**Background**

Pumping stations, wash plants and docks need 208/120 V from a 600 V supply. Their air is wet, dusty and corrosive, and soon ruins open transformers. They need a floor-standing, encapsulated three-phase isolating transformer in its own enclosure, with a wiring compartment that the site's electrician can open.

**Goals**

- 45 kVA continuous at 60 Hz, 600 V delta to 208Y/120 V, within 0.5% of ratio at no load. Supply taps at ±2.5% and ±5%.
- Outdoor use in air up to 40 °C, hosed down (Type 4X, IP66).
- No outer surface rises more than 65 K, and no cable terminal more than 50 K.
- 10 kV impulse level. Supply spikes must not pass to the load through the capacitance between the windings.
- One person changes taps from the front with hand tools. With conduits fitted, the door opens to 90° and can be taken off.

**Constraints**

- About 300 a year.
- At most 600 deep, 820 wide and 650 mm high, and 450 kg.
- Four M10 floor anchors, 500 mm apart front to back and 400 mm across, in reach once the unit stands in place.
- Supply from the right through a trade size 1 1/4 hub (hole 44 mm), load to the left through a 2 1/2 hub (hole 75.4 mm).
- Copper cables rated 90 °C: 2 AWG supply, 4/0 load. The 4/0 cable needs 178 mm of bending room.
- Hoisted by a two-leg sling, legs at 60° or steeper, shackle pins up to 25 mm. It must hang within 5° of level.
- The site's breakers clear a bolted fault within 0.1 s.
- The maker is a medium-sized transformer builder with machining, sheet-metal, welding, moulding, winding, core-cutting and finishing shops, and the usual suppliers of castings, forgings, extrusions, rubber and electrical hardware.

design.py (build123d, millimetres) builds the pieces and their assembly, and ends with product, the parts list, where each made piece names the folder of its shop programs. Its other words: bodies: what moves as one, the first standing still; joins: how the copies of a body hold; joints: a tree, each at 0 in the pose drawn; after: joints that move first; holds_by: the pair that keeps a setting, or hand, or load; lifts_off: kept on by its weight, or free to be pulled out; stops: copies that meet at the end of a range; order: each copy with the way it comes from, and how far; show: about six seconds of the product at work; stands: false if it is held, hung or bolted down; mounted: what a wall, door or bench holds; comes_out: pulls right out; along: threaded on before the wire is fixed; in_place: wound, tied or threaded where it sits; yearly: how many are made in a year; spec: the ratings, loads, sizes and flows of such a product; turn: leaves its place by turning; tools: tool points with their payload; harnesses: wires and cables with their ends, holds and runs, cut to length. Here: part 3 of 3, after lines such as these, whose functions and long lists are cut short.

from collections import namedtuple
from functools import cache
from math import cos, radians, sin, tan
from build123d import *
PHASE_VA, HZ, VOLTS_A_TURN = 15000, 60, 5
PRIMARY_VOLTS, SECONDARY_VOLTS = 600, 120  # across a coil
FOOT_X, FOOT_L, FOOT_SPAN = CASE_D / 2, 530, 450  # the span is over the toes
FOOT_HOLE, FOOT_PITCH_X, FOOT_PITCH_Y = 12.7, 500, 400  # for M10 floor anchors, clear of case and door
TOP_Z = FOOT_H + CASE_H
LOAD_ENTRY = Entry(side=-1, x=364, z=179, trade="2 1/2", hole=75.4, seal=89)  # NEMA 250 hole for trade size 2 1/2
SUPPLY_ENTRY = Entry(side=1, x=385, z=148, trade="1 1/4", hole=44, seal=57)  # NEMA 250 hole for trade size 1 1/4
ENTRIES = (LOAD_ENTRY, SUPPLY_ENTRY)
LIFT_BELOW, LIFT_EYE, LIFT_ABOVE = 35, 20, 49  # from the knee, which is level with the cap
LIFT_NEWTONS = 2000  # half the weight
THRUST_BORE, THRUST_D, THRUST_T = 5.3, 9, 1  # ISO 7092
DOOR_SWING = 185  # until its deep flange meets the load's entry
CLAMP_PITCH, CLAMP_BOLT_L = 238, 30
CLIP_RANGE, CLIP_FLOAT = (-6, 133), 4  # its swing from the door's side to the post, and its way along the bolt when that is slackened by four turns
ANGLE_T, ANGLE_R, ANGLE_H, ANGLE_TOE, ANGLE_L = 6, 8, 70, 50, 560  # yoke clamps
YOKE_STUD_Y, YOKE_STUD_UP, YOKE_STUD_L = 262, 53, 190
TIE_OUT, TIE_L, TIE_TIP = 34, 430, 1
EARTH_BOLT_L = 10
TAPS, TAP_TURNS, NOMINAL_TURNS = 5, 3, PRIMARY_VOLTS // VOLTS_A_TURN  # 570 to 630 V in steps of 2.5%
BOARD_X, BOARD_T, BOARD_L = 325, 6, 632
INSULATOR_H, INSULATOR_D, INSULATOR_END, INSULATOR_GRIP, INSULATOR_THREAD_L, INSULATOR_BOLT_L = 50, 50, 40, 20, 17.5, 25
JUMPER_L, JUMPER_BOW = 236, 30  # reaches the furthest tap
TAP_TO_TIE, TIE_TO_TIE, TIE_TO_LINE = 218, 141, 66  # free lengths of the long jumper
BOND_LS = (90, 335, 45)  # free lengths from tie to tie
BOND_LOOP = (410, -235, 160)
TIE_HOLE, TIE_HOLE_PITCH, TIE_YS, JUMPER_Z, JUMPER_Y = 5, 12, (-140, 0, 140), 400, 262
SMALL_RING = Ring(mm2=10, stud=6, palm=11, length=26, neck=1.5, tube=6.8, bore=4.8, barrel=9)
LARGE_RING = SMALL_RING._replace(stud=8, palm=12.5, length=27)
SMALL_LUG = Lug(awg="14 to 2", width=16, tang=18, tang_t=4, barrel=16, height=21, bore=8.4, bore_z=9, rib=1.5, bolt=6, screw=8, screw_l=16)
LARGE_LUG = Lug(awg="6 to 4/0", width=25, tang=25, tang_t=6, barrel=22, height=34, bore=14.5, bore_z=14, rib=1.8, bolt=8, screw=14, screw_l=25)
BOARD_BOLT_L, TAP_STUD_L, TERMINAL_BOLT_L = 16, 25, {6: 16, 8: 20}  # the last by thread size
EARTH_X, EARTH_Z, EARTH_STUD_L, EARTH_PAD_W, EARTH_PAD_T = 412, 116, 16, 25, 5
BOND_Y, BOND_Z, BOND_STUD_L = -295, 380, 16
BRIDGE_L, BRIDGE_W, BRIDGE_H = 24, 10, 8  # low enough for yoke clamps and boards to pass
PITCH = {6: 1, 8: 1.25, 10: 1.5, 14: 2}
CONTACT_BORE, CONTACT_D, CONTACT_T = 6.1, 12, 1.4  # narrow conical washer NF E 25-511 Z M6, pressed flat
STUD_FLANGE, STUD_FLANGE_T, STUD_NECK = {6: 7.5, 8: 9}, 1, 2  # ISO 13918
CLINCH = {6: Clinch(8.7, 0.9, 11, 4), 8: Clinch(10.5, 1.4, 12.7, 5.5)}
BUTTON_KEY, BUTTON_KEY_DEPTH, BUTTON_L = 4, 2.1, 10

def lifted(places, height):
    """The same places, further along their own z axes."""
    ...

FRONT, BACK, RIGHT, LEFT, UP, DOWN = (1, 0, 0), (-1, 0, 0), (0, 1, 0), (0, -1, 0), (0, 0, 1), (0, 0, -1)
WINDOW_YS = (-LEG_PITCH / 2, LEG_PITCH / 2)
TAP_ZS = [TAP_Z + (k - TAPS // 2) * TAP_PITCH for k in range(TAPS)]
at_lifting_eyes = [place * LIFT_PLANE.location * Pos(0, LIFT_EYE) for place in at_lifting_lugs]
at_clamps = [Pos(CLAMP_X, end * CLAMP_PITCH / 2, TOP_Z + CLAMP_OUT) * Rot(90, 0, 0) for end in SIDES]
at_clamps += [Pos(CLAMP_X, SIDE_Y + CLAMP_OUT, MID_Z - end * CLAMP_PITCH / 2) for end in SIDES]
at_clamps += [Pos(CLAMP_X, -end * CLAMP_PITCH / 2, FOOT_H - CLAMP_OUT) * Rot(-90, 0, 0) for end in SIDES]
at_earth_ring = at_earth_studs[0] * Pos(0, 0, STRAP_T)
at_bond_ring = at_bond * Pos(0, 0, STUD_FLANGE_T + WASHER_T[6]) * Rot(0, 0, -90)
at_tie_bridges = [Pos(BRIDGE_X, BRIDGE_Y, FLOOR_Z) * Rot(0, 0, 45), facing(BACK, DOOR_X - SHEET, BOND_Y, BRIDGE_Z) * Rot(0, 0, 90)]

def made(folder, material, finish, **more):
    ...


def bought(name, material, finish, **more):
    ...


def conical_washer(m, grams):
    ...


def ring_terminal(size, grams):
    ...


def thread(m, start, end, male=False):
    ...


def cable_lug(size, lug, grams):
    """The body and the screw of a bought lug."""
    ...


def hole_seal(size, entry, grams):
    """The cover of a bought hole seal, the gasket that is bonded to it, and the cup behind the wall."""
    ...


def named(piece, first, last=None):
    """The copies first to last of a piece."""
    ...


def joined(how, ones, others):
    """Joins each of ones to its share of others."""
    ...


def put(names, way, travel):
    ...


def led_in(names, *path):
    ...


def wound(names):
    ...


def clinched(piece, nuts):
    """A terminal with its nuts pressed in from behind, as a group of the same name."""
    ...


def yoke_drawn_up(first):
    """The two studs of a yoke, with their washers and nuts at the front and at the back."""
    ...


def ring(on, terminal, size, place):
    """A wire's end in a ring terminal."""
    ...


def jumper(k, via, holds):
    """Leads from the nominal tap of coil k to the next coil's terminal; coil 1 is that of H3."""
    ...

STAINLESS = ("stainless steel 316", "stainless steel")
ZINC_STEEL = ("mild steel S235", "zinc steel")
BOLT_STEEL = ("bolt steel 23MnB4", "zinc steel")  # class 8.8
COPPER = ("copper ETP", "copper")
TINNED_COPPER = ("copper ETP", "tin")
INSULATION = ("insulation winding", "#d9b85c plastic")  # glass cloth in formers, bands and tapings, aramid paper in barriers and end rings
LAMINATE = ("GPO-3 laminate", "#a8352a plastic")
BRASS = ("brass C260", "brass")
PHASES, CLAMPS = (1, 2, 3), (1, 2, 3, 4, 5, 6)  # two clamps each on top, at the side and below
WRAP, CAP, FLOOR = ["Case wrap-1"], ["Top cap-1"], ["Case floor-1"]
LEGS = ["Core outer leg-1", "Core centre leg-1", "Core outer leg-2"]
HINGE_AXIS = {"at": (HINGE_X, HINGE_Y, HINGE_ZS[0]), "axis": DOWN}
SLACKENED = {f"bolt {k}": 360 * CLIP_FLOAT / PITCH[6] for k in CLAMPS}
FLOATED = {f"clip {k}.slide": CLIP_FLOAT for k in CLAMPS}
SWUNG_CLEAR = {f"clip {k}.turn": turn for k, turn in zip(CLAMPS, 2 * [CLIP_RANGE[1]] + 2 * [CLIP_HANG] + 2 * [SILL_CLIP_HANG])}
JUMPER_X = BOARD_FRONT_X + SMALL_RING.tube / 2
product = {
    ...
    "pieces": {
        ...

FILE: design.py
        "Finish bar": made("finish_bar", *COPPER),
        "Terminal strap": made("terminal_strap", *TINNED_COPPER),
        "Strap taping": made("strap_taping", *INSULATION),
        "Primary lead": made("primary_lead", *TINNED_COPPER),
        "Shield tail": made("shield_tail", *COPPER),
        "Tap lead": made("tap_lead", *TINNED_COPPER),
        "Neutral bar": made("neutral_bar", *COPPER),
        "Neutral lead": made("neutral_lead", *TINNED_COPPER),
        "Neutral link": made("neutral_link", *TINNED_COPPER),
        "Core strap": made("core_strap", *TINNED_COPPER),
        "Earth bar": made("earth_bar", *TINNED_COPPER),
        "Potting block": made("potting_block", "cast epoxy", "#7a6a4f plastic"),
        "Heat barrier": made("heat_barrier", "cast epoxy", "#c9bd9c plastic"),
        "Secondary board": made("secondary_board", *LAMINATE),
        "Tap board": made("tap_board", *LAMINATE),
        "Primary board": made("primary_board", *LAMINATE),

        "Clinch nut": bought("CLINCH M6", "stainless steel 17-4PH", "stainless steel"),  # age hardened, to clinch in 316
        "Clamp bolt": bought(f"ISO4017 M6x{CLAMP_BOLT_L}", *STAINLESS),  # with anti-seize paste on its thread and under its head
        "Clamp washer": bought("ISO7089 M6", *STAINLESS),
        "Thrust washer": bought(f"bronze washer M5, ISO 7092, {THRUST_BORE} x {THRUST_D} x {THRUST_T}", "phosphor bronze", "bronze", grams=0.4),
        "Hinge screw": bought(f"flanged button head socket screw M6 x {BUTTON_L}, ISO 7380-2, with locking patch", *STAINLESS, grams=4.1,
                              threads=[thread(6, (0, 0, 0), (0, 0, -BUTTON_L), True)]),
        "Earth stud": bought(f"weld stud M8 x {EARTH_STUD_L}, ISO 13918 PT, stainless A4", *STAINLESS, grams=8.3, threads=[thread(8, (0, 0, STUD_NECK), (0, 0, EARTH_STUD_L), True)]),
        "Door earth stud": bought(f"weld stud M6 x {BOND_STUD_L}, ISO 13918 PT, stainless A4", *STAINLESS, grams=3, threads=[thread(6, (0, 0, STUD_NECK), (0, 0, BOND_STUD_L), True)]),
        **hole_seal("Large", LOAD_ENTRY, grams=(52, 2.5, 56)),
        **hole_seal("Small", SUPPLY_ENTRY, grams=(32, 1.8, 34)),
        "Wing nut": bought("DIN315 M6", *STAINLESS),
        "Yoke stud": bought(f"ROD M10x{YOKE_STUD_L}", *ZINC_STEEL),
        "Tie rod": bought(f"ROD M10x{TIE_L}", *ZINC_STEEL),
        "Washer M10": bought("ISO7089 M10", *ZINC_STEEL),
        "Nut M10": bought("ISO4032 M10", *ZINC_STEEL),
        "Lock nut M10": bought("ISO4035 M10", *ZINC_STEEL),
        "Conical washer": conical_washer(6, 1.4),
        "Earth bolt": bought(f"ISO4017 M6x{EARTH_BOLT_L}", *ZINC_STEEL),
        "Board bolt": bought(f"ISO4017 M6x{BOARD_BOLT_L}", *STAINLESS),
        "Board washer": conical_washer(6, 1.4),
        "Insulator": bought(f"busbar insulator {INSULATOR_H} high M10", "BMC with brass inserts", "red plastic", grams=155,
                            threads=[thread(10, (0, 0, z), (0, 0, abs(z - INSULATOR_THREAD_L))) for z in (INSULATOR_H, 0)]),
        "Insulator washer": conical_washer(10, 6.5),
        "Insulator bolt": bought(f"ISO4017 M10x{INSULATOR_BOLT_L}", *ZINC_STEEL),
        "Tap stud": bought(f"ISO4017 M6x{TAP_STUD_L}", *BRASS),
        "Tap washer": bought("ISO7089 M6", *BRASS),
        "Tap nut": bought("ISO4032 M6", *BRASS),
        "Terminal nut M6": bought("CLINCH M6", *BOLT_STEEL),
        "Terminal nut M8": bought(f"self-clinching nut M8, for a hole of {CLINCH[8].hole}", *BOLT_STEEL, grams=4.2,
                                  threads=[thread(8, (0, 0, CLINCH[8].height), (0, 0, -CLINCH[8].shank))]),
        **{f"Terminal bolt M{m}": bought(f"ISO4017 M{m}x{length}", *BOLT_STEEL) for m, length in TERMINAL_BOLT_L.items()},
        **cable_lug("Small", SMALL_LUG, grams=(48, 5)),
        **cable_lug("Large", LARGE_LUG, grams=(152, 24)),
        "Washer M6": bought("ISO7089 M6", *BRASS),
        "Narrow conical washer": bought(f"conical spring washer M6, NF E 25-511 Z, {CONTACT_BORE} x {CONTACT_D} x {CONTACT_T}", "spring steel", "zinc steel", grams=0.9),
        "Ring terminal M6": ring_terminal(SMALL_RING, 3.6),
        "Ring terminal M8": ring_terminal(LARGE_RING, 3.4),
        "Lock washer M6": bought("spring lock washer M6, DIN 127 B, 6.1 x 11.8 x 1.6", *STAINLESS, grams=0.9),
        "Nut M6": bought("ISO4032 M6", *BRASS),
        "Large conical washer": conical_washer(8, 3.1),
        "Lock washer M8": bought("spring lock washer M8, DIN 127 B, 8.1 x 14.8 x 2", *STAINLESS, grams=1.7),
        "Nut M8": bought("ISO4032 M8", *STAINLESS),
    },
    "bodies": {
        "case": WRAP,
        "door": ["Door-1", "Gasket-1", "Nameplate-1", *named("Door leaf", 1, 2), *named("Hinge screw", 1, 4), *named("Clinch nut", 15, 18),
                 "Door earth stud-1", "Tie bridge-2", "Washer M6-4", "Ring terminal M6-7", "Lock washer M6-4", "Nut M6-4"],
        **{f"bolt {k}": named("Clamp bolt", k) + named("Clamp washer", k) for k in CLAMPS},
        **{f"clip {k}": named("Clamp clip", k) for k in CLAMPS},
    },
    "joins": [
        # TIG seams, tight all round the case and over the bend reliefs at its corners, and stud welds; their beads are left off
        *joined("weld", FLOOR + CAP + named("Lug pad", 1, 2) + named("Anchor pin", 1, 2) + named("Block anchor", 1, 2) + named("Board rail", 1, 2)
                + named("Clamp post", 3, 4) + named("Case leaf", 1, 2) + named("Earth pad", 1, 2) + named("Tie bridge", 3, 4), WRAP),
        *joined("weld", named("Earth stud", 1, 2), named("Earth pad", 1, 2)),
        *joined("weld", named("Foot", 1, 2) + named("Clamp post", 5, 6) + ["Tie bridge-1"], FLOOR),
        *joined("weld", named("Lifting lug", 1, 2) + named("Lug pad", 1, 2) + named("Clamp post", 1, 2) + named("Tie bridge", 5, 6), CAP),
        *joined("weld", named("Lifting lug", 1, 2), named("Lug pad", 1, 2)),
        *joined("weld", named("Hinge pin", 1, 2), named("Case leaf", 1, 2)),
        *joined("weld", ["Door earth stud-1", "Tie bridge-2"], ["Door-1"]),
        # clinched, with no interference: the sheet flows into the knurl and undercut of a shank that is drawn plain
        *joined("press", named("Clinch nut", 1, 6), named("Clamp post", 1, 6)),
        *joined("press", named("Clinch nut", 7, 14), named("Board rail", 1, 2)),
        *joined("press", named("Clinch nut", 15, 18), named("Door leaf", 1, 2)),
        *joined("press", named("Terminal nut M6", 1, 9), 2 * named("Primary lead", 1, 3) + 3 * ["Earth bar-1"]),
        *joined("press", named("Terminal nut M8", 1, 6), ["Neutral lead-1", *named("Terminal strap", 1, 3), "Neutral lead-1", "Earth bar-1"]),
        *joined("glue", ["Gasket-1", "Nameplate-1"], ["Door-1"]),
        ["Label-1", "Case wrap-1", "glue"],
        # not glue but varnish bonds the core, the layers of each coil and their packing; they are dipped and baked as one
        *[[leg, yoke, "glue"] for leg in LEGS for yoke in named("Core yoke", 1, 2)],
        *[[f"{outer}-{k}", f"{inner}-{k}", "glue"] for k in PHASES for inner, outer in (
            ("Coil former", "Secondary winding"), ("Secondary winding", "Inner barrier"), ("Inner barrier", "Shield"),
            ("Shield", "Outer barrier"), ("Outer barrier", "Primary winding"))],
        *joined("glue", named("Coil band", 1, 6), named("Primary winding", 1, 3)),
        *joined("glue", named("Secondary end ring", 1, 6), named("Secondary winding", 1, 3)),
        *joined("glue", named("Primary end ring", 1, 6), named("Primary winding", 1, 3)),
        *joined("glue", named("Lead pad", 1, 3), named("Primary winding", 1, 3)),
        *[join for first in (1, 7) for others in (named("Coil former", 1, 3), LEGS) for join in joined("glue", named("Coil wedge", first, first + 5), others)],
        *joined("glue", named("Coil pad", 1, 4), named("Core yoke", 1, 2)),
        *joined("glue", named("Yoke liner", 1, 4), named("Core yoke", 1, 2)),
        *joined("glue", named("Phase barrier", 1, 2), named("Coil pad", 1, 2)),
        *joined("glue", named("Strap taping", 1, 3), named("Terminal strap", 1, 3)),
        # epoxy glue keeps blocks, barriers and spacers on while core and coils are lowered into the case
        *joined("glue", named("Yoke block", 1, 2), ["Core yoke-1"]),
        *joined("glue", named("Spacer", 1, 4), ["Lower yoke clamp-2", "Upper yoke clamp-2"]),
        *joined("glue", ["Back barrier-1", "Roof barrier-1", "Floor barrier-1"], WRAP + ["Core yoke-2", "Core yoke-1"]),
        # the leads are not soft soldered but brazed, with copper-phosphorus rod
        # these are brazed to the free end of foil or strip on the winder's table, half a metre from the coil, and taped once they are cold
        *[[f"{lead}-{k}", f"{winding}-{k}", "solder"] for k in PHASES for lead, winding in (
            ("Start bar", "Secondary winding"), ("Finish bar", "Secondary winding"), ("Shield tail", "Shield"), ("Primary lead", "Primary winding"))],
        # the taps are brazed with resistance tongs, in a jig that has the board's holes and a chill clamp on each loop
        *joined("solder", named("Tap lead", 1, 15), named("Primary winding", 1, 3)),
        # star point and terminal straps are brazed with the same tongs, once the coils are on the core
        *joined("solder", named("Terminal strap", 1, 3), named("Finish bar", 1, 3)),
        *joined("solder", named("Start bar", 1, 3) + ["Neutral lead-1"], ["Neutral bar-1"]),
        # tin-silver solder holds the heads of the tap studs, which no spanner reaches behind their board
        *joined("solder", named("Tap stud", 1, 15), named("Tap lead", 1, 15)),
        # the resin is its own glue, and bonds to all that it wets; these are the chief faces
        *joined("glue", WRAP + CAP + FLOOR + named("Core yoke", 1, 2) + named("Primary winding", 1, 3) + named("Insulator", 1, 7) + ["Earth bar-1"], ["Potting block-1"]),
        *joined("glue", WRAP + CAP + FLOOR + ["Potting block-1"], ["Heat barrier-1"]),
    ],
    "joints": [
        *[{"name": f"bolt {k}", "type": "screw", "on": "case", "moves": f"bolt {k}", "at": tuple(place.position), "axis": FRONT,
           "pitch": PITCH[6], "range": [0, 360 * CLAMP_BOLT_L / PITCH[6]], "comes_out": True} for k, place in zip(CLAMPS, at_clamps)],
        *[{"name": f"clip {k}", "type": "turn-slide", "on": "case", "moves": f"clip {k}", "at": tuple(place.position), "axis": FRONT,
           "range": {"slide": [0, CLIP_FLOAT], "turn": CLIP_RANGE}, "after": {f"bolt {k}": SLACKENED[f"bolt {k}"]},
           "holds_by": [f"Clamp washer-{k}", f"Clamp clip-{k}"]} for k, place in zip(CLAMPS, at_clamps)],
        # the door has no stay; it lifts off its pins when it stands square to the case and its bond wire is undone
        {"name": "door", "type": "hinge", "on": "case", "moves": "door", **HINGE_AXIS, "range": [0, DOOR_SWING],
         "after": {**SLACKENED, **FLOATED, **SWUNG_CLEAR}, "lifts_off": True, "holds_by": "hand"},
    ],
    "stops": [
        {"joint": "door", "at": 0, "between": ["Gasket-1", "Case wrap-1"]},
        {"joint": "door", "at": DOOR_SWING, "between": ["Door-1", "Large hole seal-1"]},
        *[{"joint": f"clip {k}.{move}", "at": at, "between": [f"Clamp clip-{k}", other]} for k in CLAMPS for move, at, other in (
            ("turn", CLIP_RANGE[0], "Door-1"), ("turn", CLIP_RANGE[1], f"Clamp post-{k}"),
            ("slide", 0, f"Clamp post-{k}"), ("slide", CLIP_FLOAT, f"Clamp washer-{k}"))],
    ],
    "order": [
        {"group": "case", "steps": [
            {"put": WRAP},
            *[step for k, inward in ((1, RIGHT), (2, LEFT)) for step in (
                {"group": f"rail {k}", "steps": [{"put": named("Board rail", k)}, put(named("Clinch nut", 4 * k + 3, 4 * k + 6), BACK, 40)]},
                put([f"@rail {k}"], inward, 60),
                put(named("Block anchor", k) + named("Anchor pin", k) + named("Earth pad", k), inward, 60),
                put(named("Earth stud", k), inward, 60))],
            {"group": "floor", "steps": [{"put": FLOOR}, put(named("Foot", 1, 2), DOWN, 60), put(["Tie bridge-1"], UP, 20)]},
            put(["@floor"], DOWN, 60),
            put(named("Tie bridge", 3, 4), LEFT, 20),
            {"group": "cap", "steps": [{"put": CAP}, put(named("Tie bridge", 5, 6), DOWN, 20)]},
            put(["@cap"], UP, 60),
            *[put(named(piece, k), outward, 40) for piece in ("Lug pad", "Lifting lug") for k, outward in ((1, LEFT), (2, RIGHT))],
            # a jig on the gasket flange sets the posts and the hinges, and with them the gasket's squeeze
            *[step for k, outward in zip(CLAMPS, (UP, UP, RIGHT, RIGHT, DOWN, DOWN)) for step in (
                {"group": f"post {k}", "steps": [{"put": named("Clamp post", k)}, put(named("Clinch nut", k), BACK, 20)]},
                put([f"@post {k}"], outward, 60))],
            *[step for k in (1, 2) for step in (
                {"group": f"hinge {k}", "steps": [{"put": named("Case leaf", k)}, put(named("Hinge pin", k), UP, 60)]},
                put([f"@hinge {k}"], LEFT, 40))],
        ]},
        {"put": ["@case"]},
        {"group": "core and coils", "steps": [
            # the core is stacked, and its top yoke later laced in, a few sheets at a time and not in blocks
            {"put": ["Core yoke-1"]},
            put(LEGS, UP, 120),
            *[put(named(piece, k), outward, 40) for piece in ("Yoke liner", "Lower yoke clamp") for k, outward in ((1, FRONT), (2, BACK))],
            *yoke_drawn_up(1),
            put(named("Coil pad", 1, 2), UP, 330),
            *[step for k in PHASES for step in (
                # layer is wound on layer; the end rings fill the margins, and bear the windings on the pads
                {"group": f"coil {k}", "steps": [
                    {"put": named("Coil former", k)},
                    put(named("Start bar", k), FRONT, 60),
                    wound(named("Secondary winding", k)),
                    wound(named("Secondary end ring", 2 * k - 1, 2 * k)),
                    put(named("Finish bar", k), FRONT, 60),  # it comes on with the last turn, to which it is already brazed
                    wound(named("Inner barrier", k)),
                    wound(named("Shield", k)),
                    put(named("Shield tail", k), FRONT, 120),  # likewise
                    wound(named("Outer barrier", k)),
                    clinched(f"Primary lead-{k}", named("Terminal nut M6", k) + named("Terminal nut M6", k + 3)),
                    put([f"@primary lead-{k}"], FRONT, 60),
                    led_in(named("Lead pad", k), (20, 0, 0), (0, 120, 0)),
                    wound(named("Primary end ring", 2 * k - 1, 2 * k)),
                    wound(named("Primary winding", k)),
                    wound(named("Coil band", 2 * k - 1, 2 * k)),
                    put(named("Tap lead", TAPS * (k - 1) + 1, TAPS * k), FRONT, 60),
                    *[led_in(named("Tap stud", TAPS * (k - 1) + n + 1), (-32, 0, 0), (0, (-1) ** n * 25, 0), (80, 0, 0)) for n in range(TAPS)]]},
                put([f"@coil {k}"], UP, 430))],
            put(named("Coil wedge", 1, 12), UP, 330),
            put(named("Phase barrier", 1, 2), UP, 330),
            put(named("Coil pad", 3, 4), UP, 120),
            put(["Core yoke-2"], UP, 120),
            put(["Core earth strip-1"], UP, 80),
            # the front clamp slides in from the end, under the primary leads
            *[step for piece, first in (("Yoke liner", 3), ("Upper yoke clamp", 1)) for step in (
                led_in(named(piece, first), (10, 0, 0), (0, -ANGLE_L, 0)), put(named(piece, first + 1), BACK, 60))],
            *yoke_drawn_up(3),
            put(named("Tie rod", 1, 4), UP, TIE_L),
            put(named("Lock nut M10", 1, 4), DOWN, 30),
            put(named("Washer M10", 9, 12) + ["Conical washer-5"], UP, 40),
            put(named("Nut M10", 9, 12) + ["Earth bolt-5"], UP, 40),
            *[led_in(named(piece, 1, 3), (0, 0, 15), (120, 0, 0)) for piece in ("Conical washer", "Earth bolt")],
            put(["Neutral bar-1"], FRONT, 120),
            clinched("Neutral lead-1", ["Terminal nut M8-1", "Terminal nut M8-5"]),
            put(["@neutral lead-1"], FRONT, 120),
            *[step for k in PHASES for step in (clinched(f"Terminal strap-{k}", named("Terminal nut M8", k + 1)), put([f"@terminal strap-{k}"], FRONT, 120))],
            wound(named("Strap taping", 1, 3)),
            # core and coils are now dipped in varnish and baked, with flags and earthing faces masked
            put(named("Yoke block", 1, 2), DOWN, 30),
            put(named("Spacer", 1, 4), BACK, 30),
            put(["Roof barrier-1"], UP, 30),
            put(["Floor barrier-1"], DOWN, 30),
            # the line boards slide in behind the ends of the leads, and come forward over their nuts
            led_in(["Secondary board-1", "Primary board-1"], (-10, 0, 0), (0, -BOARD_L, 0)),
            # an insulator stands in the resin behind each terminal, and holds it against the fitter's tools and cables
            *[put(named("Insulator", k), LEFT, BOARD_L) for k in (4, 1, 3, 2)],
            put(named("Insulator", 5, 7), UP, 100),
            put(named("Insulator washer", 1, 7), FRONT, 60),
            put(named("Insulator bolt", 1, 7), FRONT, 60),
            put(named("Small cable lug", 1, 3) + named("Lug screw M8", 1, 3), FRONT, 60),
            put(named("Large cable lug", 1, 4) + named("Lug screw M14", 1, 4), FRONT, 60),
            put(named("Conical washer", 6, 8) + named("Large conical washer", 1, 4), FRONT, 60),
            put(named("Terminal bolt M6", 1, 3) + named("Terminal bolt M8", 1, 4), FRONT, 60),
            put(["Tap board-1"], FRONT, 60),
            put(named("Tap washer", 1, 15), FRONT, 60),
            put(named("Tap nut", 1, 15), FRONT, 60),
            # the jumpers close the delta, so that ratio and polarity are tested before potting
            put(named("Ring terminal M6", 1, 6), FRONT, 60),
            put(named("Lock washer M6", 1, 3) + named("Washer M6", 1, 3), FRONT, 60),
            put(named("Narrow conical washer", 1, 3), FRONT, 60),
            put(named("Nut M6", 1, 3) + named("Terminal bolt M6", 7, 9), FRONT, 60),
        ]},
        put(["Back barrier-1"], FRONT, 480),
        put(["@core and coils"], FRONT, 480),
        put(named("Board washer", 1, 8), FRONT, 150),
        put(named("Board bolt", 1, 8), FRONT, 150),
        led_in(["Core strap-1"], (0, EARTH_STUD_L + 1, 0), (250, 0, 0)),
        put(["Conical washer-4"], FRONT, 250),
        put(["Earth bolt-4"], FRONT, 250),
        *[led_in([name], (0, 30, 0), (80, 0, 0)) for name in ("Ring terminal M8-1", "Lock washer M8-1", "Nut M8-1")],
        {"group": "earth bar", "steps": [
            {"put": ["Earth bar-1"]},
            put(named("Terminal nut M6", 7, 9) + ["Terminal nut M8-6"], BACK, 120),
            put(named("Small cable lug", 4, 6) + named("Lug screw M8", 4, 6), FRONT, 60),
            put(named("Conical washer", 9, 11), FRONT, 60),
            put(named("Terminal bolt M6", 4, 6), FRONT, 60),
        ]},
        *[led_in([name], (0, -20, 0), (200, 0, 0)) for name in ("@earth bar", "Large conical washer-7", "Nut M8-2")],
        *[put(names, FRONT, 150) for names in (["Neutral link-1"], named("Large conical washer", 5, 6), named("Terminal bolt M8", 5, 6))],
        {"put": ["Potting block-1"], "in_place": "poured"},  # the boards hold the leads while it cures
        {"put": ["Heat barrier-1"], "in_place": "poured"},
        *[step for k, (size, entry) in enumerate(zip(("Large", "Small"), ENTRIES), 1) for step in (
            put([f"{size} hole seal-1", f"{size} seal gasket-1"], (0, entry.side, 0), 40),
            *[led_in([name], (0, -30 * entry.side, 0), (150, 0, 0)) for name in (f"{size} seal cup-1", f"Wing nut-{k}")])],
        put(named("Thrust washer", 1, 2), UP, 40),

        {"group": "door", "steps": [
            {"put": ["Door-1"]},
            put(["Door earth stud-1", "Tie bridge-2"], BACK, 40),
            *[step for k in (1, 2) for step in (
                {"group": f"leaf {k}", "steps": [{"put": named("Door leaf", k)}, put(named("Clinch nut", 2 * k + 13, 2 * k + 14), RIGHT, 20)]},
                put([f"@leaf {k}"], BACK, 40))],
            put(named("Hinge screw", 1, 4), LEFT, 20),
            led_in(["Gasket-1"], (-40, 0, 0)),
            put(["Nameplate-1"], FRONT, 20),
            put(["Washer M6-4"], BACK, 40),
            put(["Ring terminal M6-7"], BACK, 40),
            put(["Lock washer M6-4"], BACK, 40),
            put(["Nut M6-4"], BACK, 40),
        ]},
        {**led_in(["@door"], (0, 0, 45), (-20, -150, 0)), "turn": {**HINGE_AXIS, "angle": 90}},
        put(named("Clamp clip", 1, 6), FRONT, 60),
        put(named("Clamp washer", 1, 6), FRONT, 60),
        put(named("Clamp bolt", 1, 6), FRONT, 80),
        put(["Label-1"], LEFT, 30),
    ],
    "show": [
        {"move": SLACKENED | FLOATED, "seconds": 1},
        {"move": SWUNG_CLEAR, "seconds": 0.8},
        {"move": {"door": 160}, "seconds": 2},
        {"move": {"door": 0}, "seconds": 1.6},
        {"move": dict.fromkeys(SWUNG_CLEAR, 0), "seconds": 0.5},
        {"move": dict.fromkeys(SLACKENED | FLOATED, 0), "seconds": 0.5},
    ],
    # Supply: 600 V, three phases, 43.3 A, from the site's breaker through the small entry. Its cables are tied to the bridges
    # up the wall and under the roof, clear of taps and secondary, and enter the lugs H1, H2, H3 from the side.
    # Each primary (25 A) runs from its H lug to five taps. Jumpers from like taps close the delta as Dyn1:
    # H1's coil to H3, H2's to H1, H3's to H2. Seen from the door, H1 and X1 are on the right.
    # Load: 208Y/120 V, 125 A, from the lugs X1, X2, X3 (terminal straps, finish bars) and X0 (neutral bar) through the large entry.
    # Earth: core, strip, upper clamp, tie rods, lower clamp with the shields' tails, strap, earth stud; the door has a bond wire.
    # The earth bar on the other stud has a lug each for supply, load and earth electrode, and a link to X0,
    # which comes off where the neutral is earthed at the first disconnect.
    # Nothing switches or fuses here: the site's breakers protect both sides, and are locked out before a tool opens the door.
    # At full load the core loses 160 W, and windings and leads 260 W. With bare walls and no floor barrier the windings would rise 84 K
    # of the 115 K that their class 180 allows, the floor 74 K, back wall and cap up to 65 K, the compartment's air 38 K and the lugs 50 K:
    # 90 C in air of 40 C. With paint and barrier these rises have to be worked out anew.
    # The nameplate asks for copper site cable rated 90 C, of 2 AWG for the supply and 4/0 for the load, and warns of the hot surface.
    "harnesses": [
        *[jumper(k, [JUMPER_L, (JUMPER_X + JUMPER_BOW, y, JUMPER_Z)], {}) for k, y in zip(PHASES, WINDOW_YS)],
        # the long jumper runs above the taps, away from the secondary's terminals
        jumper(3, [TAP_TO_TIE, (JUMPER_X + JUMPER_BOW / 2, JUMPER_Y, TAP_ZS[-1]), "right", TIE_TO_TIE, "middle", TIE_TO_TIE, "left", TIE_TO_LINE],
               {name: {"tie": "Tap board-1", "at": (JUMPER_X, y, JUMPER_Z), "along": LEFT} for name, y in zip(("left", "middle", "right"), TIE_YS)}),
        {"name": "Door bond", "after": "@door",
         "ends": {"case": ring("Earth stud-1", "Ring terminal M8-1", LARGE_RING, at_earth_ring),
                  "door": ring("Door earth stud-1", "Ring terminal M6-7", SMALL_RING, at_bond_ring)},
         "holds": {f"tie {k}": {"tie": f"Tie bridge-{k}", "at": tuple(place.position), "along": tuple(place.x_axis.direction)}
                   for k, place in enumerate(lifted(at_tie_bridges, BRIDGE_H + SMALL_RING.tube / 2), 1)},
         "runs": [["case", BOND_LS[0], "tie 1", BOND_LS[1], BOND_LOOP, "tie 2", BOND_LS[2], "door"]],
         "wires": [["PE", "case.1", "door.1", "10 mm2 green-yellow silicone"]]},
    ],
    "stands": False,  # it is bolted down, though it stands by itself
    "mounted": named("Foot", 1, 2),
    "spec": {
        "size": [FOOT_L, None, TOP_Z + LIFT_ABOVE],
        "grams": 354000,
        "volts": PRIMARY_VOLTS, "amps": 43.3, "hz": HZ, "ka": 8, "bil_kv": 10, "watts_lost": 420, "cooling": "AN", "ip": 66,
        "use": "outdoor",
        "loads": [{"on": f"Lifting lug-{k}", "newtons": LIFT_NEWTONS, "way": UP, "at": tuple(place.position)} for k, place in zip((1, 2), at_lifting_eyes)],
        "swap": {"pull": UP, "grip": "Lifting lug-1", "release": "floor anchors", "live": False, "tools": True},
        "mates": [["Earth stud-1", "stud M8"], ["Earth stud-2", "stud M8"], ["Tap stud-1", "stud M6"], ["Foot-1", f"holes {FOOT_PITCH_X}"]],
    },
}
